**Background**

Police and army disposal teams must deal with suspect packages without sending a person to them. They need a remotely driven bomb disposal robot on wheels, with an arm that lays water disruptors on the target. It travels in a van and works in streets, buildings and rough yards.

**Goals**

- Carry 30 kg at the tool flange, 1.9 m ahead of the arm's turning axis, on level ground.
- Turn the tool to any side without moving the vehicle.
- Drive at 4 km/h or more and climb a 20° ramp.
- Pass over debris 80 mm high. With one leading wheel 120 mm above its partner, both must still carry load.
- Run for 2 hours of mixed work on one charge.
- Stop and hold still, without power, when the radio link is lost or the stop button is pressed.

**Constraints**

- Mass ready for work: 230 kg.
- It drives through an 800 mm doorway. Stowed in the van it takes at most 2.7 m of length and 1.5 m of height, with the disruptors fitted.
- Supply: 24 V on board, to suit the team's chargers.
- Tool flange: ISO 9409-1-80-6-M8.
- It carries three certified disruptors about 440 mm long: two of 40 mm outside diameter and one of 24 mm. They are fired one at a time. The recoil is 25 N s from a large one and 12 N s from the small one.
- Outdoor use in rain and mud.
- Volume: 20 a year. The maker is a sheet-metal and machining shop. There will be no moulds, casting patterns or press dies, and the robot is built by hand by a few fitters.

# The design

**What the brief asks in numbers**

The masses of the main groups add up to about 260 kg, so I size for that. Three cases govern.

- **Ramp.** At 20°, with 4% rolling drag, the wheels must push 260 × 9.81 × (0.342 + 0.038) = 970 N.
- **Full stretch.** I count the 16 kg tool head on top of the 30 kg. The moment about the turret axis is 30 × 2.14 + 16 × 2.4 + 6 × 2.0 + 12 × 1.1 + 19 × 0.2 = 132 kg m, or 1.29 kN m.
- **Recoil.** A large barrel with its clamp weighs about 3 kg and takes 25² / (2 × 3) = 104 J.

**Design decisions**

1. **Six driven wheels, 718 mm over the tyres.** The ramp asks 970 × 0.205 / 6 = 33 N m of each wheel. Four wheels would need 50 N m each, above the 40 N m that the chosen drive is rated for. The 410 mm tyres on 8 inch trailer rims are bought. They leave 205 − 115 = 90 mm under the round drive housings, for the debris. Each 400 W motor turns its wheel through 48:1, which gives 62 rpm and 4.8 km/h. Its 2 N m brake holds 96 N m at the wheel, against 30 N m on the ramp.

2. **End axles that rock, and lock.** On rigid axles, a 120 mm step under one leading wheel would roll the hull 11° or leave the other wheel hanging. Each end pair therefore sits in a box on a lengthwise 50 mm trunnion, with 15° of travel each way. That is 608 × sin 15° = 157 mm across the wheels. Rubber buffers end the travel.
   - With the arm out, a freed axle would let the robot tip. A hydraulic cylinder locks each box when its valve has no power. I allow 765 N m, which is 10.2 kN on the lock's 75 mm lever with the box level, against 12 kN. At one end of the travel the lever is only 63 mm, and that load takes all of the 12 kN. If it yields, the robot tips, so a 20 kN lock must replace it (1.5 × 765 / 0.063 = 18.2 kN), with its boss, the stop bar and the room between bulkhead and battery worked out to match.
   - On the move only the leading axle is free. The trailing one keeps the hull upright.

3. **A lower arm that leans back under a long boom.** A single boom of 1.9 m would tie the tool's height to its reach. With the barrels pointing ahead it would also stow at 1.90 + 0.55 + 0.73 = 3.2 m, too long for the van. The 730 mm lower arm leans back 44.5° from level and carries a 1,395 mm boom forward. This stows in 2.43 m and stands 1.30 m high at the antenna. Leaned forward, it puts the flange 2.14 m from the turret axis.

4. **Screw jacks at the joints.** At full stretch the elbow carries 990 N m. A gearmotor on the pin would need that torque at the end of the arm. A jack 209 mm off the pin needs 4.7 kN.
   - The boom's jack stands on the turret, not on the lower arm. The shoulder jack then carries 5.6 kN instead of 1.29 / 0.133 = 9.7 kN.
   - The price is that shoulder and elbow share their ranges. A cam switch cuts both jacks when the elbow has opened 121° from the stowed pose, before the linkage's dead centre.
   - In the worst permitted pose I estimate 9 kN on the boom jack, still to be tested. Both large jacks give 12 kN. Their brakes hold without power.

5. **Turret on a 300 mm slewing ring.** A 20-tooth pinion drives the ring's 102 teeth. The drive is rated at 250 N m. A stretched arm on a 10° side slope pulls with 1,290 × sin 10° = 224 N m. If the arm snags, the brake slips at 770 N m, and the elbow splices are dowelled for that. The turret turns 220° each way.

6. **Boom of 100 × 65 × 4 mm tube.** At the jack's pin it carries about 820 N m, which is 46 MPa at the slotted section; what the slot's corners and the screw holes add must still be worked out. The wrist jack needs the bottom open toward the tip, and an open tube twists easily. A 3 mm hat section, bonded and screwed inside, closes it again over most of the slot.

7. **Wrist and roll.** A 6.5 kN jack pitches the wrist. At the end of its stroke its lever is only 34 mm, and 30 kg and the tool head, held level, ask 195 / 0.034 = 5.7 kN. A 120:1 strain wave gear and a 1.5:1 spur pair roll the tool. A load of 30 kg held 100 mm off the axis asks 29 N m, and the drive is rated at 40 N m. Two taper roller bearings back to back carry the hollow spindle.

8. **Barrels that slide.** Clamped rigidly, a barrel would pass its whole blow to the wrist. Here it slides in acetal collars and squeezes a polyurethane buffer, which holds the force to about 3.5 kN over 70 mm. The damper allows 77 mm, and 65 mm for the small barrel. It lets the barrel out again slowly.

9. **Folded, welded hull.** The floor is 6 mm and the sides are 4 mm aluminium 5052, which folds and welds well. The 12 mm bulkheads of 6061 take the pivots. Each end has a lift-off hatch over its battery.

10. **Two 12 V, 60 Ah lead batteries.** They hold 1.44 kWh and charge from a plain 24 V charger. They weigh 36 kg, which counts against the mass limit.

**Making, at 20 a year**

- **Sheet parts:** laser-cut, mostly from 5052, 2 to 8 mm, folded up to 6 mm, with an inside radius for each thickness and open seams where panels meet.
- **Turret base and cheeks, wrist walls and cradles:** milled from 6061 plate. Related bores are cut in one set-up.
- **Shafts, highly loaded pins and gears:** turned or hobbed from 42CrMo4, with ground seats.
- **Boom, rails and arm spacers:** sawn from stock.
- **Dowel holes of trunnions, elbow plates and boom lugs:** reamed with both pieces together.
- **Bought:** wheels, gearmotors, jacks, load pin, slewing ring, slip ring, bearings, axle locks, dampers, cameras, radio and motor drivers.

**Cables**

- The end wheels' leads pass through the 24 mm bores of the trunnions, on the rocking axis, so they only twist.
- Power and data reach the turret through a sealed slip ring.
- A 21 mm conduit runs up the arm, with free loops at elbow and wrist.
- Two contactors in series feed the motors. The stop button or a lost link opens them, and brakes and axle locks close.

**Assembly and service**

1. Weld and coat the hull, axle boxes and hatches.
2. Build the six wheel drives on the bench.
3. Hang the axle boxes, lower the stop bars through the empty battery bays, fit the locks, then bolt on the drives.
4. Fit batteries and electronics, then the deck with turret and slewing ring.
5. Latch on the hatches. Pin on lower arm, jacks and boom.
6. Add wrist, cage and barrels. Mount the wheels last.

To reach a battery, undo two latches and two screws and lift the hatch. Four more screws free the strap.

**Check against the brief**

The model below still has the 12 kN locks and the full 260 kg; both hold up its release.

| Target | Verdict |
|---|---|
| 30 kg at 1.9 m ahead | Met by calculation at 2.14 m: the centre of mass moves 0.45 m, and the wheels stand at 0.52 m; at 230 kg it moves as far at 1.9 m |
| Any side | Met: 220° each way |
| 4 km/h | Met: 4.8 km/h |
| 20° ramp | Torque met: 33 of 40 N m; grip to be tested |
| 80 mm debris | Met on round tyres: 90 mm under the drive housings; how far the tyres flatten under load must be measured against the 10 mm left |
| 120 mm across leading wheels | Met: 157 mm |
| 2 hours | To be tested with the lithium batteries named below: lead ones, drained that fast, give about 70% of their 1.44 kWh, an average of 500 W at most |
| Stop and hold | Missed with the arm out and an axle at the end of its travel, where the 12 kN lock has no margin; otherwise to be tested: spring brakes and shut valves do it |
| 230 kg | Missed: about 260 kg |
| 800 mm doorway | Met: 718 mm |
| 2.7 × 1.5 m stowed | Met: 2.43 × 1.30 m |
| 24 V | Voltage met: 2 × 12 V in series; whether the team's chargers suit lithium batteries must be asked of the buyer |
| Tool flange | Met: six M8 on 80 mm, with a 50 mm pilot and an 8 mm dowel |
| Three disruptors | Sizes met: collars for two of 40 mm and one of 24 mm; a firing circuit that lets off only one at a time has yet to be worked out |
| Recoil | To be tested with inert tools, once the wrist jack is worked out for it: with the tool rolled, the 3.5 kN acts up to 108 mm off the wrist pin. As a steady load that is 3.5 × 108 / 34 = 11 kN at the end of the jack's stroke, against 6.5 kN, so firing must be barred there unless a sum with the tool head's inertia clears it |
| Rain and mud | To be tested |
| No moulds, patterns or press dies | Met: all made parts are cut, folded, welded or machined from stock |

**Weak spots I accept, and the mass, which I don't**

- Full load at full reach is allowed only within about 33° of ahead or astern. Abeam, 30 kg is limited to about 1.15 m. The controller must enforce this. It weighs the load by a measuring pin in the boom jack's foot, because a jack at rest on its brake draws no current to judge by. The pin measures along two axes, as the jack swings through about 90° on it. Its error, to be tested, comes off the permitted reach abeam, while ahead the 0.52 − 0.45 = 0.07 m left before the wheels must cover it and a dead stop.
- The trailing axle stays locked on the move, so the hull rolls when a rear wheel climbs.
- The batteries are the first place to look for the 30 kg too many. Two lithium iron phosphate ones of equal capacity must replace them, which saves about 20 kg; they must suit the team's chargers and, unlike common ones of this size, give the motors' peak of 6 × 50 + 12 + 56 = 368 A for wheels, turret and arm. The other 10 kg, and what the larger locks add, must come out of drive housings and turret plates, whose strength must then be worked out again. At 230 kg the full load may go out only to 1.9 m, where the centre of mass moves (132 − 64 × 0.24) / (230 + 30) = 0.45 m, and less far abeam than now.

design.py (build123d, millimetres) builds the pieces and their assembly, and ends with product, the parts list, where each made piece names the folder of its shop programs. Part 1 of 7:

FILE: design.py
"""Six-wheeled bomb disposal robot: two rocking axles, a turret, an arm worked by three jacks and a three-barrel tool head."""

import functools
import math
from typing import NamedTuple

from build123d import *


# ---------------------------------------------------------------- sizes

TURRET_TURN, ARM_RISE, BOOM_DROOP, WRIST_DROOP, CAMERA_DROOP = -3, 44.5, 1, 20, 35

# Wheels and drives; an _X is measured outward from the robot's centre plane
TYRE_D, TYRE_W, HALF_TRACK, WHEELBASE = 410, 110, 304, 520
AXLE_Z = TYRE_D / 2
TREAD_HALF, TREAD_GROOVES, TREAD_PITCHES, GROOVE_W, GROOVE_DEPTH, GROOVE_WAVE = 42, (-28.5, -9.5, 9.5, 28.5), 60, 3, 6, 1.2
BEAD_D, BEAD_W, RIM_D, RIM_DISC_X, RIM_DISC_T = 203, 88, 236, 316, 4  # 3.50-8 trailer rim
WHEEL_PCD, WHEEL_PILOT = 115, 85  # 4 x 115 trailer hub face
DRUM_D, DRUM_WALL, DRUM_PCD, RING_X, RING_T, RING_WEB, RING_SPIGOT = 230, 25, 200, 165, 15, 12, 3
DRUM_X, DRUM_FLOOR_X, DRUM_FACE_X = RING_X + RING_T, 218, 228
NOSE_D, NOSE_X, MOTOR_WAY = 78, 290, 94
GEARBOX_PILOT, GEARBOX_PCD, GEARBOX_D, GEARBOX_X, MOTOR_X, BRAKE_X, ENCODER_X = 80, 100, 88, 146, 52, 26, 14
SHAFT_D, BEARING_D, BEARING_W, BEARING_X = 30, 62, 16, (222, 262)  # 6206 bearings
SHAFT_SEAT, BEARING_SEAT = SHAFT_D + 0.01, BEARING_D - 0.01  # k6 and K7
SEAL_BORE, SEAL_D, SEAL_W = 38, 52, 7  # DIN 3760 lip seal
TAIL_D, TAIL_X, TAIL_KEY, TAIL_KEY_X, CENTRE_D = 22, 180, (6, 6, 28), 198, 4  # DIN 6885 key and a 60 degree centre hole
HUB_BORE, HUB_X, HUB_D, HUB_KEY, HUB_KEY_X = 28, 292, 145, (8, 7, 22), 306  # DIN 6885 key
CAP_X, CAP_T, CAP_PCD = RIM_DISC_X + RIM_DISC_T, 8, 50

# Axle boxes, about the axle's centre with the outer face toward -y
BOX_HALF, BOX_TOP, BOX_BOTTOM, BOX_CHAMFER, BOX_T, BOX_BACK, BACK_T = 52, 65, -93, 34, 4, 47, 8
COVER_HALF, COVER_TOP, COVER_T, WINDOW_W, WINDOW_H, EAR_TOP = 122, 56, 5, 166, 94, 130
BOX_DRAIN_AT = (150, 15)
ROCK = 15  # degrees each way
TRUNNION_D, TRUNNION_BORE, TRUNNION_FLANGE, TRUNNION_PCD = 50, 24, 104, 84
PIVOT_OD, PIVOT_BORE, PIVOT_PCD, PIVOT_FROM, PIVOT_TO, BUSH_LIP = 74, 58, 94, 72, 132, 3
JOURNAL_D = TRUNNION_D - 0.06
STOP_Y, STOP_T, STOP_PCD, BUFFER_X, BUFFER_D, BUFFER_H = PIVOT_TO + BUSH_LIP + 0.3, 8, 37, 105, 50, 30
STOP_TIP_Z, STOP_RELIEF = -14, (55, 12, 30)  # the stop bar's back stays under the hull's knee
LOCK_ANCHOR, LOCK_PIN, LOCK_Y = (112, 66), (-62, 80), STOP_Y + STOP_T / 2  # the axle lock's ends (x, z)
LOCK_D, LOCK_FROM, LOCK_TO, LOCK_ROD_D, LOCK_PISTON, LOCK_EYE_D, LOCK_EYE_W, LOCK_EAR, CLEVIS_W = 36, 18, 113, 14, (30, 12), 34, 14, 9, 31.5
# The stop bar meets a buffer at 15 degrees, and three times a wheel's load squeezes it 4.4 mm, to 17.2 degrees; the lock's piston has room to 21.
LOCK_STROKE, LOCK_INWARD = 55, 30
# A class 10.9 bolt draws the lock boss's flange down with 50 kN.
LOCK_SPIGOT, LOCK_FLANGE, LOCK_JOURNAL, ANCHOR_WASHER = 20, (44, 5.5), 20, (13, 35, 5)  # DIN 6340 washer
CLEVIS_BOLT, BOLT_SHOULDER = (12, 10, 16, 18, 9), 20  # ISO 7379: shoulder, thread and its length, head and its height
THRUST_D, PIVOT_SEAL_D = 66, 3.5  # the bush's flange and the O-ring round it

# Hull
FLOOR_Z, FLOOR_T, SIDE_T = AXLE_Z + BOX_BOTTOM, 6, 4
SOLE_Z = FLOOR_Z + FLOOR_T
HULL_END, END_HALF, END_TOP, BULKHEAD_T = 417, 139, 294, 12
POD_HALF, POD_FROM, POD_TO, POD_TOP, WAIST_TO, WAIST_TOP = 205, 168, 270, 343, 130, 408
FRAME_Y, FRAME_T, RAIL_HALF = 174, 6, 126
KNEE_Z, KNEE_T, KNEE_TOE, KNEE_THROAT, KNEE_HEEL_W, KNEE_SNIPE = 237, 6, (45, 12), (150, -310, 100), 30, 6
DECK_Z, DECK_T, DECK_HALF, DECK_END, SKIRT_HALF, SKIRT_Z, SKIRT_END, DECK_PITCH = 416, 6, 178, 186, 222, 324, 278, 46
PAD_T, PAD_GAP = 6, 4  # closed-cell EPDM foam, squeezed by a third
HATCH_T, HATCH_FROM, HATCH_BROW, HATCH_SPACER_D = 3, 164, 290, 10
HATCH_Z = DECK_Z + PAD_GAP + HATCH_T
CHIN_Y, CHIN_Z, CHIN_HALF = 421, 300, 143
HATCH_PIN_D, HATCH_PIN_L, HATCH_PIN_AT, BULB_D, DRAIN_D, DRAIN_AT = 6, 14, (110, -175), 16, 7, ((60, -396), (140, -150))
HATCH_PIN_SEAT = HATCH_PIN_D - 0.02
WAIST_FLARE, CORD_D = 7, 10  # the hull's side stays high until it meets the skirt, and a butyl cord shuts the rest
HOOD_Z, HOOD_HALF, HOOD_FRONT, HOOD_FOOT_HALF, HOOD_FOOT_Z, LENS_Y = 415, 48, 455, 124, 328, 434
LAMP_X, LAMP_Z, LAMP_PCD = 57, 357, 38
CAMERA_W, CAMERA_H, CAMERA_L, CAMERA_BORE, CAMERA_DEPTH, CAMERA_PCD, FACE_T = 64, 84, 100, 40, 56, 50, 3
CAMERA_NOSE, CAMERA_FLATS, CAMERA_RING, CAMERA_GLAND = 32, 38, 2.5, 2  # a set screw on a flat keeps the camera upright, and an O-ring presses it home
TAIL_HALF, TAIL_END, LID_FROM, LID_T = 62, 424, 200, 6
BATTERY, BATTERY_Y, TRAY_T, STRAP_X, STRAP_END, STRAP_W = (229, 138, 210), 256, 2, 135, 147, 44  # 12 V 60 Ah block
POST_D, POST_H, POST_CLAMP_D, MAIN_STUD_X, FUSED_STUD_X, STUD_TOP, BOOT_T = 18, 12, 28, 28, 54, 20, 1.5  # the battery's posts, their clamps and covers
STRAP_HALF, STRAP_TOP = BATTERY[0] / 2 + TRAY_T + 0.3, BATTERY[2] + 2 * TRAY_T + PAD_GAP
SHELF_Z, SHELF_T, SHELF_HALF, LEDGE = 275, 4, 156, 12
SHELF_TOP = SHELF_Z + SHELF_T
BOARD, BOARD_HOLES, BOARD_T, BOARD_LIFT = (110, 76), (100, 66), 1.6, 10
BOARD_PLUGS = {"supply": (-36, 29), "stop": (-12, 29), "controller": (12, 29), "coil 1": (-36, -29), "coil 2": (-14, -29), "drivers": (12, -29)}

# Turret
SLEW_D, SLEW_H, SLEW_RACE, SLEW_OUTER_PCD, SLEW_INNER_PCD = 300, 30, 254, 277, 232
SLEW_MODULE, SLEW_TEETH, PINION_TEETH, PINION_BORE, PINION_Z, PINION_W, PINION_LEAD = 2, 102, 20, 20, 406, 34, 2
PINION_Y = SLEW_MODULE * (SLEW_TEETH - PINION_TEETH) / 2  # ring and gearbox each stand on two dowels, one in a reamed hole and one in a slot across the mesh
PINION_CAP_D, PINION_CAP_T = 28, 4
SLEW_GEAR_D, SLEW_GEAR_Z, SLEW_SPIGOT, BEVEL_W, OUTPUT_D, SLEW_FLANGE, SLEW_DOWEL_X = 80, 346, 56, 58, 25, (104, 86), 42
BASE_Z, BASE_TOP, RISER_D = 431, 463, 100
SLIP_PCD, SLIP_LIP, SLIP_HOOD, SLIP_STEM, SLIP_FLATS, SLIP_FOOT_Z = 116, 3, (64, 20), 32, 26, 400
TURRET_HALF, TURRET_FRONT, TURRET_CORNER, TURRET_BACK, TURRET_TOP, TURRET_BROW, NOSE_HALF = 173, -157, -103, 115, 641, 609, 120
CHEEK_X, CHEEK_T, SKIN_T, CHEEK_GLAND, CHEEK_WAY = 97, 15, 2, (-75, 520), (68, 505)
SEALANT, TURRET_DRAINS = 8, ((135, 100), (135, -110))  # the leg of the fillet inside a cover, and the drains under it
# Each lead that crosses between the boxes has a tight hole of its own in the cheeks' grommets: diameter, radius and angle
CROSSINGS = {"CAN": (3, 0, 0), "tool": (3, 10.5, 0), "slip ring": (6, 10.5, 60), "return": (6, 10.5, 120), "wrist jack": (6, 10.5, 180), "roll": (6, 10.5, 240), "shoulder jack": (9, 10.5, 300)}
RIGHT_ONLY, CHEEK_WAY_D, JACK_LEAD_D = ("return", "shoulder jack"), 36, 9
POST_HALF, POST_DEEP, POST_NECK, FORK_HALF, FORK_R = 52, 56, 57, 27, 18
FRONT_POST_Y, REAR_POST_Y, JACK_Z, SHOULDER_Z = -188, 150, 542, 510
COIL_AT, COIL_R, COIL_PITCH = (112, 185, 470), 52, 32  # the shoulder jack's coiled lead

# Arm
PIN_D, PIN_PLAY, BUSH_D, BUSH_L, JACK_PIN_D, EYE_W, EYE_R = 25, 0.04, 32, 15, 20, 26, 17
DIMPLE_D, DIMPLE = 6.2, 1.6  # seats of the set screws in the plain pins
EYE_BUSH_D, PIN_FLAT, SHIM_T = 23, 11.5, 1  # lined bushes in the jacks' eyes, the flat on a jack pin's head, and peelable shims
ARM_L, ARM_HALF, BAR_T, BAR_H, BAR_END, ARM_COVER_END, ARM_COVER_T, ARM_SPACERS, SPACER_T = 730, 68, 12, 50, 645, 600, 4, (110, 270, 432), 16
PLATE_T, PLATE_FROM, CRANK = 10, 528, (678, -54)
SPLICE_Y, SPLICE_PITCH = 586, 28
# When the turret's brake slips, at 770 N m, the two dowels of an elbow plate bear 11 kN at most (140 MPa) and the plate less than 200 MPa.
SPLICE_DOWEL_D, SPLICE_SPAN = 10, 92
SPLICE_SEAT = SPLICE_DOWEL_D - 0.02
SENSOR_D, SENSOR_Z, TETHER_T, TETHER_R, TETHER_ANGLE, TETHER_FOOT = 50, (3, 16), 0.4, 33, 35, (8, 6)  # a joint's sensor rides on the pin, and a spring arm keeps it from turning
BOOM_L, BOOM_W, BOOM_H, BOOM_WALL, BOOM_SHORT = 1395, 100, 65, 4, 34
LUG_T, LUG_TONGUE, TONGUE_PLAY = 19, 140, 0.6
ROD_SLOT = (40, -349, -119)  # width and ends of the way for the boom jack's rod
BOOM_JACK_AT, WRIST_JACK_AT, SLEEVE_D = (-285, 0), (-900, -10), 25
# A hat section over the wrist jack, bonded and screwed to the lips of its slot, closes the boom again against twisting
LINER_FROM, LINER_TO, LINER_T, LINER_HALF, LINER_EDGE, LINER_ROOF, LINER_WAY_D = -1250, -790, 3, 26.5, 45, 12, SLEEVE_D + 1
LINER_ROW_X, LINER_ROW, LINER_PITCH = 39, 12, 40
JUNCTION, JUNCTION_Y, JUNCTION_WALL, JUNCTION_ROOF = (43, 85, 62), -384, 6, 4
GASKET_T, GASKET_GAP, BLOCK = 2, 1.7, (12, 56, 30)  # the box's gasket, free and squeezed, and its terminal block
JUNCTION_FACE = BOOM_W / 2 + GASKET_GAP + JUNCTION[0]
DOME_X, DOME_Y, DOME_R, DOME_SEAM, DOME_Z, YOKE_GAP, DOME_SHELF_T = -137, -456, 61, 30, 143, 74, 5
BEACON_Y, WHIP_AT, MAST_AT, CONDUIT_D, GLAND_D = -341, (28, -491), (18, -170), 21, 25
CLIP_REACH = CONDUIT_D / 2 + 9

# Jacks: length of the guide tube from the foot pin, stroke, and how far the rod can still go in
BOOM_JACK, SHOULDER_JACK, WRIST_JACK = (541, 300, 10), (459, 200, 4), (362, 160, 92.5)

# Wrist and tool; a _U is measured forward from the wrist pin, a _V upward
WRIST_FROM, WRIST_TO, WRIST_HALF, WRIST_ROOF_HALF, WRIST_TOP, WRIST_BOTTOM, WRIST_T, WALL_T = 62, 270, 70, 54, 26, -115, 3, 12
CLEVIS, BRACKET_HALF, ROLL_V = (40, -82), 26.9, -15
MOTOR_WALL_U, ROLL_PILOT, NECK_D, NECK_FROM, NECK_TO, SPINDLE_D, SPINDLE_BORE = 188, 40, 60, 232, 305, 25, 12
# Two 32005 X taper roller bearings, back to back: an outer barrel's recoil loads one with 7.8 kN, of a static rating of 32.5.
TAPER_D, TAPER_W, CUP_W, ROLL_SEAL_BORE = 47, 15, 11.5, 32
CUP_U = (NECK_FROM + TAPER_W, NECK_TO - SEAL_W - 1 - TAPER_W)
LOCK_NUT_D, LOCK_NUT_T, LOCK_NUT_PITCH = 38, 7, 1.5  # DIN 981 KM 5
ROLL_MODULE, ROLL_TEETH, ROLL_PINION_TEETH, ROLL_GEAR_U, ROLL_GEAR_W, ROLL_SHAFT_D = 1.5, 42, 28, 204, 25, 20
ROLL_UNIT_D, ROLL_UNIT_PCD, ROLL_UNIT_U = 84, 66, (80, 94, 112, 150)  # where encoder, brake, motor and gear begin
TIE_X, TIE_V, TIE_W, TIE_H, TIE_PITCH, LEAD_WAY = 48, -25, 14, 50, 34, (54, -64)
SPINDLE_THREAD = (ROLL_GEAR_U - LOCK_NUT_T - 2, ROLL_GEAR_U - 1)
SPINDLE_SEAT, ROLL_GEAR_BORE, BACKLASH = SPINDLE_D + 0.01, SPINDLE_D + 0.03, 0.1
ROLL_MOTOR_V = ROLL_V - ROLL_MODULE * (ROLL_TEETH + ROLL_PINION_TEETH) / 2
FLANGE_U, FLANGE_T, FLANGE_D, FLANGE_PCD, FLANGE_PILOT, DOWEL_D = 320, 14, 100, 80, 50, 8  # ISO 9409-1-80-6-M8
DOWEL_SEAT, DOWEL_L, CAGE_SPIGOT = DOWEL_D - 0.02, 20, 3
DOWEL_SLOT = (DOWEL_D + 2, DOWEL_D + 0.1)  # points at a pair's other dowel, and takes up the error in their distance
CAGE_TO, CAGE_HALF, CAGE_TOP, CAGE_BOTTOM, CAGE_T, CAGE_BOW, CRADLE_T, CRADLE_U = 646, 130, 66, -26, 3, 22, 20, (430, 626)
BARREL_X, BARREL_V, BARREL_D, COLLAR_D, COLLAR_L, COLLAR_SEAT = 87, 19, 40, 78, 40, 50
MIDDLE_V, MIDDLE_D, MIDDLE_COLLAR_D, MIDDLE_COLLAR_L, MIDDLE_SEAT = 6, 24, 62, 68, 34
BARREL_FROM, BREECH_L, MUZZLE_U, AIM_V = 425, 20, 866, 51
# A barrel slides back in its collars, and its clamp squeezes a buffer against the rear cradle. The mount takes 25 N s from an outer barrel (3 kg: 104 J in 70 mm, 3.5 kN)
# and 12 N s from the middle one (1.6 kg: 45 J in 55 mm, 2.3 kN), one at a time. A damper runs in freely and lets the barrel out again at 0.3 m/s at most,
# so that the rubber ring at the front cradle takes less than 0.2 J and 0.4 kN.
CLAMP_D, MIDDLE_CLAMP_D, CLAMP_L, MIDDLE_CLAMP_L, CLAMP_SLIT, REBOUND_L, GUIDE_L, BUFFER_PRELOAD = 60, 45, 24, 36, 1.6, 12, 5, 3
CLAMP_TO, RECOIL_BUFFER_U, JAW_HALF = CRADLE_U[1] - REBOUND_L, CRADLE_U[0] + CRADLE_T + GUIDE_L, MIDDLE_CLAMP_D / 2
OUTER_DAMPER, MIDDLE_DAMPER = (52, -10), (37, 12)  # x and v
DAMPER_D, DAMPER_THREAD, DAMPER_U, DAMPER_ROD_D, DAMPER_PISTON, DAMPER_STUD = 22, (20, 1.5), (380, 508), 8, (15, 10), 12
DAMPER_STROKE, DAMPER_SPARE = 80, 3  # the spare leaves it to the ring to stop the barrel
BEAM_AT, BEAM_WAY = (-47, 54), 13  # the range laser looks through the front cradle, beside the aiming camera

# Screw standards: head diameter, head height, key size
HEADS = {
    "ISO4762": {3: (5.5, 3, 2.5), 4: (7, 4, 3), 5: (8.5, 5, 4), 6: (10, 6, 5), 8: (13, 8, 6), 10: (16, 10, 8)},
    "ISO7380": {3: (5.7, 1.65, 2), 4: (7.6, 2.2, 2.5), 5: (9.5, 2.75, 3), 6: (10.5, 3.3, 4), 8: (14, 4.4, 5), 10: (17.5, 5.5, 6)},
    "ISO10642": {4: (8.96, 2.48, 2.5), 5: (11.2, 3.1, 3), 6: (13.44, 3.72, 4), 8: (17.92, 4.96, 5), 10: (22.4, 6.2, 6)},
    "ISO4026": {3: (3, 0, 1.5), 5: (5, 0, 2.5), 6: (6, 0, 3), 8: (8, 0, 4)},
    "ISO4017": {12: (18, 7.5, 18)},
}
CAP, BUTTON, SUNK, GRUB, HEXAGON = HEADS
PITCH = {3: 0.5, 4: 0.7, 5: 0.8, 6: 1, 8: 1.25, 10: 1.5, 12: 1.75}
TAP_DRILL = {3: 2.5, 4: 3.3, 5: 4.2, 6: 5, 8: 6.8, 10: 8.5, 12: 10.2}
CLEARANCE = {3: 3.4, 4: 4.5, 5: 5.5, 6: 6.6, 8: 9, 10: 11, 12: 13.5}
CLINCH = {6: (8.75, 11, 4), 8: (10.5, 12.7, 5.5), 10: (14, 17.4, 7.5)}  # self-clinching nuts: hole, body diameter and height
RIVET_NUT_D, RIVET_NUT_HEAD = 16, 1  # M12 blind rivet nuts
PANEL_NUT_T = 4
BEND_R = {2: 2.5, 3: 4, 4: 5, 5: 7, 6: 9}  # inside radius for each sheet thickness

# ---------------------------------------------------------------- modelling aids

ABOVE, BELOW = (Align.CENTER, Align.CENTER, Align.MIN), (Align.CENTER, Align.CENTER, Align.MAX)
CUT, HERE, BOTH = Mode.SUBTRACT, Location(), (1, -1)
X, Y, Z = Vector(1, 0, 0), Vector(0, 1, 0), Vector(0, 0, 1)


def facing(at, way, x=None):
    """A place whose z points along way."""
    return Location(Plane(origin=at, x_dir=x, z_dir=way))


def ring_of(count, pcd, z=0, start=0):
    return [Rot(0, 0, start + 360 * k / count) * Pos(pcd / 2, 0, z) for k in range(count)]


def point(frame, *at):
    return (frame * Pos(*at)).position


def way(frame, *direction):
    return point(frame, *direction) - frame.position


def rounded(corners):
    """The face through (point, radius) corners."""
    face = Face(Wire.make_polygon([at for at, _ in corners]))
    for at, radius in corners:
        if radius:
            face = face.fillet_2d(radius, [face.vertices().sort_by_distance(at)[0]])
    return face


def outline(points):
    """A sketch face through corners (x, y) or (x, y, radius)."""
    if sum(a[0] * b[1] - b[0] * a[1] for a, b in zip(points, [*points[1:], points[0]])) < 0:
        points = points[::-1]
    return rounded([(Vector(*p[:2]), sum(p[2:])) for p in points])


def section(points):
    """A half section (radius, z) to revolve about z."""
    return Plane.XZ * outline(points)


def sleeve_section(bore, outside, start, end, edge=0.5):
    a, b = bore / 2, outside / 2
    return section([(a + edge, start), (b - edge, start), (b, start + edge), (b, end - edge), (b - edge, end), (a + edge, end), (a, end - edge), (a, start + edge)])


def symmetric(points):
    """The corners on the +x side, followed by their mirror images."""
    return [*points, *[(-p[0], *p[1:]) for p in points[::-1] if p[0]]]


def sided(side, points):
    return [(side * p[0], *p[1:]) for p in points]


def bore(places, d, depth, mode=CUT):
    """Round holes from each place down its -z."""
    with Locations(*places):
        Cylinder(d / 2, depth, align=BELOW, mode=mode)


def boss(places, d, height):
    with Locations(*places):
        Cylinder(d / 2, height, align=ABOVE)


def block(xs, ys, zs, mode=Mode.ADD):
    with Locations([tuple(sum(span) / 2 for span in (xs, ys, zs))]):
        Box(*(abs(b - a) for a, b in (xs, ys, zs)), mode=mode)


def clipped(corners, at, inward):
    """The corners of a panel, cut back to the line through at."""
    kept = []
    for (a, radius), (b, _) in zip(corners, [*corners[1:], corners[0]]):
        p, q = (a - at).dot(inward), (b - at).dot(inward)
        if p > -1e-6:
            kept.append((a, radius))
        if min(p, q) < -1e-6 and max(p, q) > 1e-6:
            kept.append((a + (b - a) * (p / (p - q)), 0))
    return kept


def shared_edge(first, second):
    """A point on the line where two panels meet, and the way into each from there."""
    edges = lambda panel: [(a[0], b[0]) for a, b in zip(panel, [*panel[1:], panel[0]])]
    for a, b in edges(first):
        along = (b - a).normalized()
        off = lambda v: v - a - along * (v - a).dot(along)
        for c, d in edges(second):
            low, high = sorted((v - a).dot(along) for v in (c, d))
            if off(c).length + off(d).length < 1e-4 and min(high, (b - a).length) - max(low, 0) > 1:
                return a, *(max((off(v) for v, _ in panel), key=lambda v: v.length).normalized() for panel in (first, second))
    return None


def folded(t, inside, *panels):
    """Sheet of thickness t, folded. Panels are corners (x, y, z) or (x, y, z, radius) on one face of the sheet, and the metal
    of the first lies toward inside. Each is bent from the first panel that it meets; where it meets others, a seam stays open."""
    r = BEND_R[t]
    drawn = [[(Vector(*p[:3]), sum(p[3:])) for p in panel] for panel in panels]
    trimmed, into, bends = list(drawn), [Vector(inside).normalized()], []
    for child in range(1, len(drawn)):
        for parent in range(child):
            if not (edge := shared_edge(drawn[parent], drawn[child])):
                continue
            at, back, onward = edge
            angle, axis = (-back).get_angle(onward), (-back).cross(onward).normalized()
            outer = onward.dot(into[parent]) > 0
            setback = t * math.tan(math.radians(angle / 2)) + 0.3
            if len(into) == child:
                setback = (r + t * outer) * math.tan(math.radians(angle / 2))
                into.append(into[parent].rotate(Axis((0, 0, 0), axis), angle))
                bends.append((parent, child, at + back * setback, at + onward * setback, axis, angle, r + t if outer else -r))
            trimmed[parent] = clipped(trimmed[parent], at + back * setback, back)
            trimmed[child] = clipped(trimmed[child], at + onward * setback, onward)
    solids = [Solid.extrude(rounded(panel), normal * t) for panel, normal in zip(trimmed, into)]
    for parent, child, start, end, axis, angle, reach in bends:
        spans = [[(v - at).dot(axis) for v, _ in trimmed[k] if (v - at).cross(axis).length < 1e-4] for k, at in ((parent, start), (child, end))]
        a, b = start + axis * max(map(min, spans)), start + axis * min(map(max, spans))
        edge = Face(Wire.make_polygon([a, b, b + into[parent] * t, a + into[parent] * t]))
        solids.append(Solid.revolve(edge, angle, Axis(start + into[parent] * reach, axis)))
    return solids[0].fuse(*solids[1:]).clean()


def gear(module, teeth, addendum=1, dedendum=1.25, backlash=BACKLASH):
    """An involute spur outline, 20 degrees, with a tooth on +x."""
    pitch, pressure = module * teeth / 2, math.radians(20)
    base, tip, root = pitch * math.cos(pressure), pitch + addendum * module, pitch - dedendum * module
    involute = lambda angle: math.tan(angle) - angle
    half = lambda r: (math.pi * module / 2 - backlash) / (2 * pitch) + involute(pressure) - involute(math.acos(min(base / r, 1)))
    polar = lambda r, angle: Vector(r * math.cos(angle), r * math.sin(angle))
    foot = root + 0.25 * module
    waist = max(base, foot + 0.2 * module)
    flank = [(root, half(foot) + 0.17 * module / root), (foot, half(foot)), (waist, half(waist)), ((waist + tip) / 2, half((waist + tip) / 2)), (tip, half(tip))]
    edges = []
    for k in range(teeth):
        middle, step = 2 * math.pi * k / teeth, 2 * math.pi / teeth
        rise, fall = ([polar(r, middle + side * angle) for r, angle in flank] for side in (-1, 1))
        for side in (rise, fall):
            edges += [Edge.make_line(*side[:2]), Edge.make_line(*side[1:3]), Edge.make_three_point_arc(*side[2:])]
        edges.append(Edge.make_three_point_arc(rise[-1], polar(tip, middle), fall[-1]))
        edges.append(Edge.make_line(fall[0], polar(root, middle + step - flank[0][1])))
    face = Face(Wire(edges))
    return face if face.normal_at().Z > 0 else -face


class Screws(NamedTuple):
    """A set of screws: each place is the middle of a head's seat in its link, and frames are the links that have the set."""
    name: str
    kind: str
    d: int
    length: float
    grip: float
    places: list
    frames: list


def sunk_to(screws, depth, own):
    return [own.inverse() * at * Pos(0, 0, -depth) for at in screws.places]


def clear(screws, own=HERE, counterbore=0):
    """Clearance holes for a set of screws, in a piece that stands at own in their link."""
    head = HEADS[screws.kind][screws.d][0]
    bore(sunk_to(screws, 0, own), CLEARANCE[screws.d], screws.grip)
    if counterbore:
        bore(sunk_to(screws, -counterbore, own), head + 1, counterbore)
    if screws.kind == SUNK:
        with Locations(*sunk_to(screws, 0, own)):
            Cone(screws.d / 2, head / 2, (head - screws.d) / 2, align=BELOW, mode=CUT)


def tapped(screws, own=HERE, through=0):
    """Tapped holes for a set of screws: through that thickness, or blind with the tap drill running on."""
    depth = through or screws.length - screws.grip + math.ceil(1.5 * PITCH[screws.d])
    bore(sunk_to(screws, screws.grip, own), screws.d, depth)
    if not through:
        bore(sunk_to(screws, screws.grip, own), TAP_DRILL[screws.d], depth + math.ceil(2.5 * PITCH[screws.d]))


def blind(places, d, depth):
    """Blind holes with the drill's point."""
    bore(places, d, depth)
    with Locations(*[at * Pos(0, 0, -depth) for at in places]):
        Cone(0, d / 2, 0.3 * d, align=BELOW, mode=CUT)


def dowelled(places, upper=False):
    """Reamed holes for dowels whose middles lie at places: the tight seat below, or the slip fit above."""
    if upper:
        blind([at * Rot(180, 0, 0) for at in places], DOWEL_D, DOWEL_L / 2 + 2)
    else:
        blind(places, DOWEL_SEAT, DOWEL_L / 2)


def keyseat(key, d, z):
    """The seat of a DIN 6885 key in a shaft along z, open toward +x."""
    extrude(Plane.YZ.offset(d / 2 - KEY_DEPTH[key[0]][0]) * Pos(0, z) * key_outline(key), key[1], dir=X, mode=CUT)


def keyway(key, d, start, end):
    block((0, d / 2 + KEY_DEPTH[key[0]][1]), (-key[0] / 2, key[0] / 2), (start, end), CUT)


def key_outline(key):
    with BuildSketch() as sketch:
        SlotOverall(key[2], key[0], rotation=90)
    return sketch.sketch


def key_place(key, d, z):
    return Pos(d / 2 - KEY_DEPTH[key[0]][0], 0, z)


KEY_DEPTH = {6: (3.5, 2.8), 8: (4, 3.3)}  # DIN 6885: in the shaft, in the hub
PINION_KEY, ROLL_KEY, ROLL_PINION_KEY = (6, 6, 32), (6, 6, 22), (6, 6, 25)  # 80 MPa at most at the rated torques
ROLL_KEY_U, ROLL_PINION_KEY_U = ROLL_GEAR_U + 13, ROLL_GEAR_U + 11

# ---------------------------------------------------------------- frames of the links

ENDS = [HERE, Rot(0, 0, 180)]
AXLES = [end * Pos(0, -WHEELBASE, AXLE_Z) for end in ENDS]
WHEELS = [Pos(0, y * WHEELBASE, AXLE_Z) * Rot(0, 90 * side, 0) for y in (-1, 0, 1) for side in BOTH]
WHEEL_NAMES = [f"{row} {side} wheel" for row in ("front", "middle", "rear") for side in ("left", "right")]
PIVOT = facing((0, 0, 0), Y, X)  # the rocking axis, in an axle's frame
TURRET = Rot(0, 0, TURRET_TURN)
ARM = TURRET * Pos(0, 0, SHOULDER_Z) * Rot(ARM_RISE, 0, 0)
BOOM = ARM * Pos(0, ARM_L, 0) * Rot(BOOM_DROOP - ARM_RISE, 0, 0)
WRIST = BOOM * Pos(0, -BOOM_L, 0) * Rot(WRIST_DROOP, 0, 0)
DOME = BOOM * Pos(DOME_X, DOME_Y, 0)
BALL = DOME * Pos(0, 0, DOME_Z) * Rot(CAMERA_DROOP, 0, 0)
PINION = Pos(0, PINION_Y, 0) * Rot(0, 0, 90 + TURRET_TURN * SLEW_TEETH / PINION_TEETH)


def ahead(x, u, v):
    """A place on the wrist or tool that faces forward."""
    return facing((x, -u, v), -Y, X)


def across(x, y, z, side=1):
    """A place that faces sideways, x from the centre plane."""
    return facing((side * x, y, z), X * side, Y)


ROLL = ahead(0, 0, ROLL_V) * Rot(0, 0, -90)
ROLL_MOTOR = ahead(0, 0, ROLL_MOTOR_V)
ROLL_PINION = ROLL_MOTOR * Rot(0, 0, 90 + 180 / ROLL_PINION_TEETH)


def jack_between(foot, head, flip):
    """A jack's frame (z from its foot pin to its head pin, the motor toward -y), and its length."""
    return facing(foot, head - foot, way(TURRET, flip, 0, 0)), (head - foot).length


BOOM_JACK_FRAME, BOOM_JACK_L = jack_between(point(TURRET, 0, FRONT_POST_Y, JACK_Z), point(BOOM, 0, *BOOM_JACK_AT), 1)
SHOULDER_JACK_FRAME, SHOULDER_JACK_L = jack_between(point(TURRET, 0, REAR_POST_Y, JACK_Z), point(ARM, 0, *CRANK), -1)
WRIST_JACK_FRAME, WRIST_JACK_L = jack_between(point(BOOM, 0, *WRIST_JACK_AT), point(WRIST, 0, -CLEVIS[0], CLEVIS[1]), 1)


def lock_span(rock=0):
    """From an axle lock's anchor to its pin in the stop bar, with the axle rocked so far."""
    return point(Rot(0, rock, 0), LOCK_PIN[0], 0, LOCK_PIN[1]) - Vector(LOCK_ANCHOR[0], 0, LOCK_ANCHOR[1])


LOCK, LOCK_L = facing((LOCK_ANCHOR[0], LOCK_Y, LOCK_ANCHOR[1]), lock_span(), Y), lock_span().length
LOCK_BOSS = facing((LOCK_ANCHOR[0], WHEELBASE - HULL_END + BULKHEAD_T, LOCK_ANCHOR[1]), Y, X)
LOCK_BOSS_H = LOCK_Y - LOCK_EYE_W / 2 - 0.2 - LOCK_BOSS.position.Y
LOCK_BOSS_END, CLEVIS_BOLT_AT = LOCK_BOSS_H + LOCK_EYE_W + 0.4, across(STOP_T / 2 + 0.5 + LOCK_EAR, 0, LOCK_L)
NIPPLE_AT = facing((0, -56, WHEELBASE - HULL_END - 5), -Y, -Z)  # on top of the housing's flange, with x away from the bulkhead

# The deck's sloping skirt: y runs up the slope from its top corner, z out of it
SKIRT = facing((DECK_HALF, 0, DECK_Z), (DECK_Z - SKIRT_Z, 0, SKIRT_HALF - DECK_HALF), Y)
SKIRT_LEAN = (SKIRT_HALF - DECK_HALF) / (DECK_Z - SKIRT_Z)
HATCH_HALF = DECK_HALF + (PAD_GAP + HATCH_T) * math.hypot(1, SKIRT_LEAN) - (HATCH_Z - DECK_Z) * SKIRT_LEAN
# The hatch's sloping nose: y runs up the slope from its brow, z out of it
NOSE = facing((0, -HATCH_BROW, HATCH_Z), (0, CHIN_Z - HATCH_Z, CHIN_Y - HATCH_BROW), X)
CHEEK_FACET = [(HATCH_HALF, -HATCH_BROW, HATCH_Z), (CHIN_HALF, -CHIN_Y, CHIN_Z), (214, -283, SKIRT_Z)]


def on_nose(z, lift=0):
    """The y at which the nose, or a plane lift above it, is z high."""
    normal = way(NOSE, 0, 0, 1)
    return -HATCH_BROW + (lift - (z - HATCH_Z) * normal.Z) / normal.Y


def latch_place(side):
    """On the hatch's side facet, with x pointing down to the keeper."""
    top, chin, heel = (Vector(p) for p in sided(side, CHEEK_FACET))
    at = top * 0.47 + chin * 0.28 + heel * 0.25
    return facing(at, (chin - top).cross(heel - top) * side, (heel * 0.85 + chin * 0.15) - at)


def keeper_place(side):
    """On the hull's tapering side, in the latch's loop."""
    out = Vector(side * (HULL_END - POD_TO), END_HALF - POD_HALF, 0).normalized()
    at = point(latch_place(side), KEEPER_REACH, 0, 4)
    return facing(at - out * (at - Vector(side * POD_HALF, -POD_TO, 0)).dot(out), out)


LATCH_REACH, KEEPER_REACH = 72, 75  # shut, the loop bears on the keeper and the latch's spring is drawn 2 mm
CAMERAS = [facing((0, FACE_T - LENS_Y, HOOD_Z - HATCH_T - CAMERA_H / 2), -Y, X),
           TURRET * facing((TURRET_HALF - 4 - CAMERA_W / 2, TURRET_CORNER + 5, TURRET_TOP + CAMERA_H / 2), -Y, -X)]
LAMPS = [facing((side * LAMP_X, FACE_T - LENS_Y, LAMP_Z), -Y, X * side) for side in BOTH]
SOCKETS = [NOSE * Pos(121, -92, 2), NOSE * Pos(-108, -56, 2)]
TERMINALS = NOSE * Pos(108, -33, 2)
TAIL_FITTINGS = [facing((x, TAIL_END, z), Y, X) for x, z in ((-26, 392), (26, 392), (-22, 346), (22, 346))]  # stop button, isolator, service and charging sockets
OTHER_CHEEK = Pos(-2 * CHEEK_X - CHEEK_T, 0, 0)
POSTS = [Pos(0, y, BASE_TOP) for y in (FRONT_POST_Y, REAR_POST_Y)]
# Four dowels carry the stop bar's torque into the trunnion, and two on into the axle box; one under each post and cheek takes the jacks' thrust; two each locate slewing ring, turret gearbox and wrist ties
STOP_DOWELS = [PIVOT * at for at in ring_of(4, STOP_PCD, STOP_Y)]
TRUNNION_DOWELS = [facing((0, BOX_BACK + BACK_T, 0), -Y, X) * at for at in ring_of(2, TRUNNION_PCD, 0, 30)]
RING_DOWELS = ring_of(2, SLEW_OUTER_PCD, DECK_Z, 15)
GEARBOX_DOWELS = [Pos(side * SLEW_DOWEL_X, PINION_Y, DECK_Z - DECK_T) for side in BOTH]
TIE_DOWELS = [[facing((side * TIE_X, -u, TIE_V), out) for side in BOTH] for u, out in ((MOTOR_WALL_U + WALL_T, Y), (WRIST_TO - WALL_T, -Y))]
SPLICE_DOWELS = [across(ARM_HALF, SPLICE_Y + end * SPLICE_SPAN / 2, 0, side) for side in BOTH for end in BOTH]
HATCH_PINS = [Pos(side * HATCH_PIN_AT[0], HATCH_PIN_AT[1], DECK_Z - DECK_T + HATCH_PIN_L) for side in BOTH]
ARMING = [facing((-150, TURRET_BACK, z), Y, X) for z in (500, 535)]  # key switch and fuse of the tool's supply
CHEEK_DOWELS = [Pos(side * (CHEEK_X + CHEEK_T / 2), 10, BASE_TOP) for side in BOTH]
BUFFERS = [end * Pos(side * BUFFER_X, STOP_Y + STOP_T / 2 + 5 - WHEELBASE, SOLE_Z) for end in ENDS for side in BOTH]
KEEPERS = [end * keeper_place(side) for end in ENDS for side in BOTH]
BOOM_NUTS = [Pos(x, y, BOOM_H / 2) for x, y in ((0, BEACON_Y), WHIP_AT, MAST_AT)]
LUGS = [Rot(0, 180 * k, 0) for k in (0, 1)] + [Pos(0, -BOOM_L, 0) * Rot(0, 180 * k, 180) for k in (0, 1)]
# The two lugs of a joint are set on a mandrel through their bores, and reamed with the tube for two dowels each
LUG_DOWELS = [lug * across(BOOM_W / 2, y, 0) for lug in LUGS for y in (-46, -100)]
TETHER_AT = Rot(0, 0, TETHER_ANGLE) * Pos(TETHER_R, 0, 0)
ENCODERS = [TURRET * across(CHEEK_X + CHEEK_T, 0, SHOULDER_Z) * Rot(0, 0, 180), *[BOOM * facing((side * (BOOM_W / 2 - LUG_T), 0, 0), -X * side, -Y) for side in BOTH]]  # the last is the elbow's limit switch
JUNCTION_AT, GASKET_AT = Pos(JUNCTION_FACE - JUNCTION[0] / 2, JUNCTION_Y, 0), across(BOOM_W / 2 + GASKET_GAP, JUNCTION_Y, 0)
JUNCTION_PORTS = [JUNCTION_AT * facing(d * (size / 2), d) for d, size in ((Y, JUNCTION[1]), (-Y, JUNCTION[1]), (Z, JUNCTION[2]), (-Z, JUNCTION[2]))]
TURRET_GLANDS = [facing((side * CHEEK_X, *CHEEK_GLAND), -X * side) for side in BOTH]
WRIST_GLAND, CHEEK_GROMMET = facing((50, -WRIST_FROM, -43), Y), across(CHEEK_X + CHEEK_T, *CHEEK_WAY)
# Each grommet: its place, the hole that it fits, its bore, and the wall
GROMMETS = {"Turret": (Pos(159, 60, TURRET_TOP), 9, 5, SKIN_T), "Boom": (across(BOOM_W / 2, JUNCTION_Y, 0, -1), 9, 5, BOOM_WALL),
            "Junction": (across(BOOM_W / 2, JUNCTION_Y, 0), 23, 19, BOOM_WALL), "Wrist": (across(WRIST_HALF, -240, LEAD_WAY[1]), 9, 5, WRIST_T), "Tool": (ahead(0, FLANGE_U + WALL_T, ROLL_V), 15, 6, WALL_T + CAGE_SPIGOT),
            "Shoe": (facing((30, -362, CAGE_BOTTOM - CAGE_T), -Z), 9, 5, CAGE_T)}
CLIPS = [*[ARM * Pos(46, y, BAR_H / 2 + ARM_COVER_T) for y in (225, 520)], *[BOOM * facing((BOOM_W / 2, y, -12), X, Z) for y in (-730, -1215)]]
BARRELS, DAMPERS = [(BARREL_X, BARREL_V), (-BARREL_X, BARREL_V), (0, MIDDLE_V)], [OUTER_DAMPER, *sided(-1, [OUTER_DAMPER]), MIDDLE_DAMPER]
# The outer clamps are tightened from below, the middle one through the slot in the cage's top
CLAMP_LENGTHS = (CLAMP_L, CLAMP_L, MIDDLE_CLAMP_L)
CLAMPS = [ahead(x, CLAMP_TO - length / 2, v) * turn for (x, v), length, turn in zip(BARRELS, CLAMP_LENGTHS, (HERE, Rot(0, 180, 0), Rot(0, 0, 180)))]

# Units on the shelf and in the turret boxes: length, width and height
WHEEL_DRIVER, COMPUTER, CONVERTER, CONTACTOR, TURRET_UNIT = (140, 96, 42), (110, 56, 34), (110, 52, 24), (76, 48, 62), (180, 76, 38)
FUSE, FUSE_BLOCK, ARM_FUSE, CONNECTOR_H = (92, 30, 30), (84, 36, 30), (64, 22, 26), 42
WHEEL_DRIVERS = [Pos(side * 78, -108, SHELF_TOP) for side in BOTH]
CONTACTORS = [Pos(x, -10, SHELF_TOP) * Rot(0, 0, 90) for x in (72, 124)]
COMPUTER_AT, CONVERTER_AT = Pos(-95, 50, SHELF_TOP), Pos(-95, -14, SHELF_TOP)
# On the outer faces of the cross frames, under the hatches: the front hatch's connector and the arm fuse
CONNECTOR_AT, ARM_FUSE_AT = (end * facing((-160, -FRAME_Y - FRAME_T, 345), -Y, Z) for end in ENDS)
# The board and the other fuses lie at the windows of the rear cross frame
BOARD_AT, FUSE_AT, FUSE_BLOCK_AT = Pos(-92, 122, SHELF_TOP + BOARD_LIFT), Pos(108, 140, SHELF_TOP), Pos(16, 140, SHELF_TOP)
TURRET_UNITS = [facing((side * (CHEEK_X + CHEEK_T), 5, 594), X * side, -Y * side) for side in BOTH]
EAR, EAR_T, RADIO_SOCKETS, DRIVER_SOCKETS = 6, 3, 7, 6


def ears(size, at=HERE):
    """The two screw seats of a boxed unit."""
    return [at * Pos(side * (size[0] / 2 - EAR), 0, EAR_T) for side in BOTH]


def sockets(size, count, upright=True):
    """The mouths of a boxed unit's sockets, along one long side."""
    length, width, height = size
    row = [(k - (count - 1) / 2) * (length - 4 * EAR) / count for k in range(count)]
    return [Pos(x, width / 2 - 10, height - 4) if upright else facing((x, width / 2, height / 2), Y) for x in row]


def studs(size):
    return [Pos(side * (size[0] - 4 * EAR) / 4, 0, size[2]) for side in BOTH]


# ---------------------------------------------------------------- screws

HULL, OUT = [HERE], -BOX_HALF - COVER_T
SKID = facing((0, -BOX_HALF + BOX_CHAMFER / 2, BOX_BOTTOM + BOX_CHAMFER / 2), (0, -1, -1), X)
SHELF_UNITS = [(WHEEL_DRIVER, at) for at in WHEEL_DRIVERS] + [(CONTACTOR, at) for at in CONTACTORS] + [(COMPUTER, COMPUTER_AT), (CONVERTER, CONVERTER_AT), (FUSE, FUSE_AT), (FUSE_BLOCK, FUSE_BLOCK_AT)]
BOARD_CORNERS = [Pos(i * BOARD_HOLES[0] / 2, j * BOARD_HOLES[1] / 2, 0) for i in BOTH for j in BOTH]
WALL_U = (WRIST_FROM, MOTOR_WALL_U, WRIST_TO - WALL_T)
REAR_U, MIDDLE_U, FRONT_U = (u + WALL_T / 2 for u in WALL_U)
CAGE_WALLS = (FLANGE_U + WALL_T / 2, *(u + CRADLE_T / 2 for u in CRADLE_U))
ARM_FACE = BAR_H / 2 + ARM_COVER_T
# Each jack pin: its frame, centre and the width that it spans
JACK_PINS = [(TURRET, (FRONT_POST_Y, JACK_Z), 2 * FORK_HALF), (TURRET, (REAR_POST_Y, JACK_Z), 2 * FORK_HALF), (WRIST, (-CLEVIS[0], CLEVIS[1]), 2 * FORK_HALF),
             (BOOM, BOOM_JACK_AT, BOOM_W + 4), (BOOM, WRIST_JACK_AT, BOOM_W + 4), (ARM, CRANK, 2 * (ARM_HALF + PLATE_T))]
PIN_FLOAT, PIN_HEAD, DIMPLE_FLOOR = 0.3, 3, PIN_D / 2 - DIMPLE - 0.42
PIN_PLACES = [frame * across(span / 2 + PIN_FLOAT / 2, *at, -1) for frame, at, span in JACK_PINS]
KEPT_PINS = {0: FORK_HALF, 1: FORK_HALF, 2: BRACKET_HALF, 5: ARM_HALF + PLATE_T}  # the pins that a screw's head keeps from turning, and the face that it stands on
ELBOW_PIN_AT = across(ARM_HALF + PLATE_T + PIN_FLOAT / 2, ARM_L, 0, -1)

DRUM_SCREWS = Screws("Drum screw, thread lock", CAP, 10, 60, DRUM_FACE_X - DRUM_X, ring_of(8, DRUM_PCD, DRUM_FACE_X), WHEELS)
GEARBOX_SCREWS = Screws("Gearbox screw, thread lock", CAP, 8, 20, DRUM_FACE_X - DRUM_FLOOR_X, ring_of(4, GEARBOX_PCD, DRUM_FACE_X, 45), WHEELS)
WHEEL_BOLTS = Screws("Wheel bolt", HEXAGON, 12, 20, RIM_DISC_T, ring_of(4, WHEEL_PCD, CAP_X), WHEELS)
CAP_SCREWS = Screws("Hub cap screw, thread lock", SUNK, 5, 16, CAP_T, ring_of(6, CAP_PCD, CAP_X + CAP_T, 30), WHEELS)
SHAFT_SCREWS = Screws("Hub shaft screw, thread lock", SUNK, 8, 20, CAP_T + 0.5, [Pos(0, 0, CAP_X + CAP_T)], WHEELS)

COVER_SCREWS = Screws("Axle cover screw, thread lock", BUTTON, 10, 16, COVER_T, [facing((i * 99, OUT, j * 38), -Y) for i in BOTH for j in BOTH], AXLES)
REGISTER_SCREWS = Screws("Register screw, thread lock", BUTTON, 5, 10, COVER_T, [facing((i * x, OUT, z), -Y) for i in BOTH for x, z in ((30, 40), (59, 0), (30, -40))], AXLES)
SKID_SCREWS = Screws("Skid screw, thread lock", BUTTON, 4, 6, 2, [SKID * Pos(i * x, 8, 2) for i in BOTH for x in (20, 60, 95)], AXLES)
TOW_SCREWS = Screws("Tow bracket screw, thread lock", BUTTON, 8, 16, BOX_T, [Pos(i * 95, y, BOX_TOP + BOX_T) for i in BOTH for y in (-26, 10)], AXLES)
TRUNNION_SCREWS = Screws("Trunnion screw, thread lock", BUTTON, 8, 20, BACK_T, [facing((0, BOX_BACK, 0), -Y, X) * at for at in ring_of(6, TRUNNION_PCD)], AXLES)
STOP_SCREWS = Screws("Stop bar screw, thread lock", CAP, 6, 20, STOP_T, [PIVOT * at for at in ring_of(4, STOP_PCD, STOP_Y + STOP_T, 45)], AXLES)
BUFFER_SCREWS = Screws("Buffer screw, thread lock", SUNK, 8, 16, FLOOR_T, [facing((0, 0, -FLOOR_T), -Z)], BUFFERS)
PIVOT_SCREWS = Screws("Pivot screw, thread lock", CAP, 8, 20, 10, [facing((0, -HULL_END - 10, AXLE_Z), -Y, X) * at for at in ring_of(6, PIVOT_PCD)], ENDS)
ANCHOR_BOLTS = Screws("Anchor bolt, thread lock", HEXAGON, 12, 20, ANCHOR_WASHER[2] + 1, [LOCK_BOSS * facing((0, 0, -BULKHEAD_T - ANCHOR_WASHER[2]), -Z)], AXLES)

DECK_SCREWS = Screws("Deck screw, thread lock", BUTTON, 8, 16, DECK_T, [SKIRT * Pos((k - 2.5) * DECK_PITCH, -25, 0) for k in range(6)], ENDS)
HATCH_SCREWS = Screws("Hatch screw", BUTTON, 5, 12, HATCH_Z - DECK_Z, [Pos(i * 140, -175, HATCH_Z) for i in BOTH], ENDS)
LATCH_SCREWS = Screws("Latch screw, thread lock", BUTTON, 3, 5, 2, [latch_place(side) * Pos(-4, i * 14, 2) for side in BOTH for i in BOTH], ENDS)
STRAP_SCREWS = Screws("Battery screw, thread lock", CAP, 5, 10, 2 * TRAY_T, [Pos(i * STRAP_X, -BATTERY_Y + j * 12, SOLE_Z + 2 * TRAY_T) for i in BOTH for j in BOTH], ENDS)
SHELF_SCREWS = Screws("Shelf screw, thread lock", CAP, 5, 12, SHELF_T, [Pos(i * 135, LEDGE / 2 - FRAME_Y, SHELF_TOP) for i in BOTH], ENDS)
UNIT_SCREWS = Screws("Unit screw, thread lock", CAP, 4, 8, EAR_T, [seat for size, at in SHELF_UNITS for seat in ears(size, at)], HULL)
FRAME_SCREWS = Screws("Frame unit screw, thread lock", CAP, 4, 10, EAR_T, ears(ARM_FUSE, CONNECTOR_AT), ENDS)
BOARD_SCREWS = Screws("Board screw, thread lock", CAP, 3, 6, BOARD_T, [BOARD_AT * at * Pos(0, 0, BOARD_T) for at in BOARD_CORNERS], HULL)
LAMP_SCREWS = Screws("Lamp screw", BUTTON, 3, 8, FACE_T, [lamp * at for lamp in LAMPS for at in ring_of(3, LAMP_PCD, FACE_T)], HULL)
PANEL_SCREWS = Screws("Panel screw, thread lock", BUTTON, 3, 5, 2, [NOSE * Pos(i * x, y, 2) for i in BOTH for x, y in ((72, -18), (108, -18), (146, -18), (146, -66))], HULL)
TERMINAL_SCREWS = Screws("Terminal screw", BUTTON, 3, 8, EAR_T + 2, [TERMINALS * Pos(i * 38, 0, EAR_T) for i in BOTH], HULL)
DIMMER_SCREWS = Screws("Lamp driver screw, thread lock", BUTTON, 5, 10, HATCH_T, [Pos(i * 23, -245, HATCH_Z) for i in BOTH], HULL)
FACE_SCREWS = Screws("Camera face screw", BUTTON, 3, 10, FACE_T, ring_of(6, CAMERA_PCD, FACE_T, 30), CAMERAS)
CAMERA_GRUBS = Screws("Camera set screw, thread lock", GRUB, 6, 12, -1, [facing((-CAMERA_FLATS / 2 - 12, 0, -25), -X)], CAMERAS)
HOOD_SCREWS = Screws("Hood screw, thread lock", BUTTON, 4, 10, HATCH_T, [facing((0, CAMERA_H / 2 + HATCH_T, -z), Y) for z in (25, 80)], CAMERAS[:1])
MOUNT_SCREWS = Screws("Camera mount screw, thread lock", BUTTON, 4, 8, SKIN_T, [facing((0, CAMERA_H / 2 + SKIN_T, -z), Y) for z in (25, 80)], CAMERAS[1:])
SIDE_COVER_AT = facing((-CAMERA_W / 2, 0, -CAMERA_L / 2), -X, Z)
SIDE_COVER_SCREWS = Screws("Camera cover screw, thread lock", BUTTON, 3, 8, SKIN_T, [SIDE_COVER_AT * Pos(26 * (k - 1.5), i * 34, SKIN_T) for i in BOTH for k in range(4)], CAMERAS[1:])
CHIN_SCREWS = Screws("Chin screw, thread lock", BUTTON, 4, 4, 0, [NOSE * Pos(i * 19, -152, 0) for i in BOTH], HULL)
HOOD_SIDE = [Vector(HOOD_HALF, 10 - LENS_Y, HOOD_Z), Vector(HOOD_FOOT_HALF, 10 - LENS_Y, HOOD_FOOT_Z)]
HOOD_BLANK = [tuple((HOOD_SIDE[0] + HOOD_SIDE[1]) / 2), tuple((HOOD_SIDE[1] - HOOD_SIDE[0]).cross(Y))]
BLANKING_SCREWS = Screws("Blanking screw, thread lock", BUTTON, 5, 6, 0, [  # they shut the accessory threads in hood, tail box and hull
    *[facing(*sided(i, HOOD_BLANK)) for i in BOTH], *[across(TAIL_HALF, TAIL_END - 25, 389, i) for i in BOTH], *[across(POD_HALF, j * 247, 186, i) for i in BOTH for j in BOTH]], HULL)

SLEW_OUTER_SCREWS = Screws("Outer ring screw, thread lock", CAP, 10, 25, DECK_T, [Pos(0, 0, DECK_Z - DECK_T) * Rot(180, 0, 0) * at for at in ring_of(12, SLEW_OUTER_PCD)], HULL)
SLEW_INNER_SCREWS = Screws("Inner ring screw, thread lock", CAP, 10, 30, SLEW_H - 13, [Pos(0, 0, DECK_Z + 13) * Rot(180, 0, 0) * at for at in ring_of(12, SLEW_INNER_PCD)], [TURRET])
SLEW_MOTOR_SCREWS = Screws("Turret motor screw, thread lock", CAP, 6, 14, 8, [facing((i * 35, PINION_Y + j * 35, DECK_Z - DECK_T - 8), -Z) for i in BOTH for j in BOTH], HULL)
PINION_SCREWS = Screws("Pinion screw, thread lock", SUNK, 5, 12, PINION_CAP_T + 0.5, [Pos(0, 0, PINION_Z + PINION_W + PINION_CAP_T)], [PINION])
POST_SCREWS = Screws("Post screw, thread lock", CAP, 8, 25, 8, [post * facing((i * 32, j * 16, -8), -Z) for post in POSTS for i in BOTH for j in BOTH], [TURRET])
CHEEK_SCREWS = Screws("Cheek screw, thread lock", CAP, 8, 25, 8, [facing((i * (CHEEK_X + CHEEK_T / 2), y, BASE_TOP - 8), -Z) for i in BOTH for y in (-132, -85, -30, 30, 85)], [TURRET])
SLIP_SCREWS = Screws("Slip ring screw, thread lock", CAP, 4, 12, SLIP_LIP, ring_of(4, SLIP_PCD, BASE_TOP + SLIP_LIP, 45), [TURRET])
RAIL_SCREWS = Screws("Box rail screw", CAP, 5, 25, 16, [Pos(i * (TURRET_HALF - SKIN_T - 6), y, BASE_TOP + 16) for i in BOTH for y in (-50.5, 78.5)], [TURRET])
BOX_SIDE_SCREWS = Screws("Box side screw, thread lock", BUTTON, 5, 10, SKIN_T, [across(TURRET_HALF, -72 + 43 * k, BASE_TOP + 8, i) for i in BOTH for k in range(5)], [TURRET])
BOX_FRONT_SCREWS = Screws("Box front screw, thread lock", BUTTON, 5, 12, SKIN_T, [facing((i * (CHEEK_X + CHEEK_T / 2), TURRET_FRONT, 487 + 45 * k), -Y) for i in BOTH for k in range(3)], [TURRET])
TOP_ROW = [-85 + 35 * k for k in range(6)]
BOX_TOP_SCREWS = Screws("Box top screw, thread lock", BUTTON, 4, 10, SKIN_T, [Pos(i * (CHEEK_X + CHEEK_T / 2), y, TURRET_TOP) for i, row in ((1, TOP_ROW[3:]), (-1, TOP_ROW)) for y in row], [TURRET])
TURRET_UNIT_SCREWS = Screws("Turret unit screw, thread lock", CAP, 4, 12, EAR_T, [seat for at in TURRET_UNITS for seat in ears(TURRET_UNIT, at)], [TURRET])
ENCODER_SCREWS = Screws("Encoder screw, thread lock", BUTTON, 4, 25, LUG_T, [TETHER_AT * facing((0, 0, -LUG_T), -Z)], ENCODERS[1:])
CHEEK_ENCODER_SCREWS = Screws("Shoulder encoder screw, thread lock", BUTTON, 4, 12, TETHER_FOOT[1], [TETHER_AT * Pos(0, 0, TETHER_FOOT[1])], ENCODERS[:1])
ENCODER_GRUBS = Screws("Encoder set screw, thread lock", GRUB, 3, 4, 0, [facing((-(PIN_D - PIN_PLAY) / 2 - 4, 0, 19), -X)], ENCODERS)

SPACER_SCREWS = Screws("Arm spacer screw, thread lock", SUNK, 8, 25, BAR_T, [across(ARM_HALF, y, 0, i) for i in BOTH for y in ARM_SPACERS], [ARM])
ARM_COVER_HOLES = [(x, y) for y in ARM_SPACERS for x in (-44, 0, 44)] + [(i * (ARM_HALF - BAR_T / 2), y) for i in BOTH for y in (62, 500, SPLICE_Y - SPLICE_PITCH / 2)]
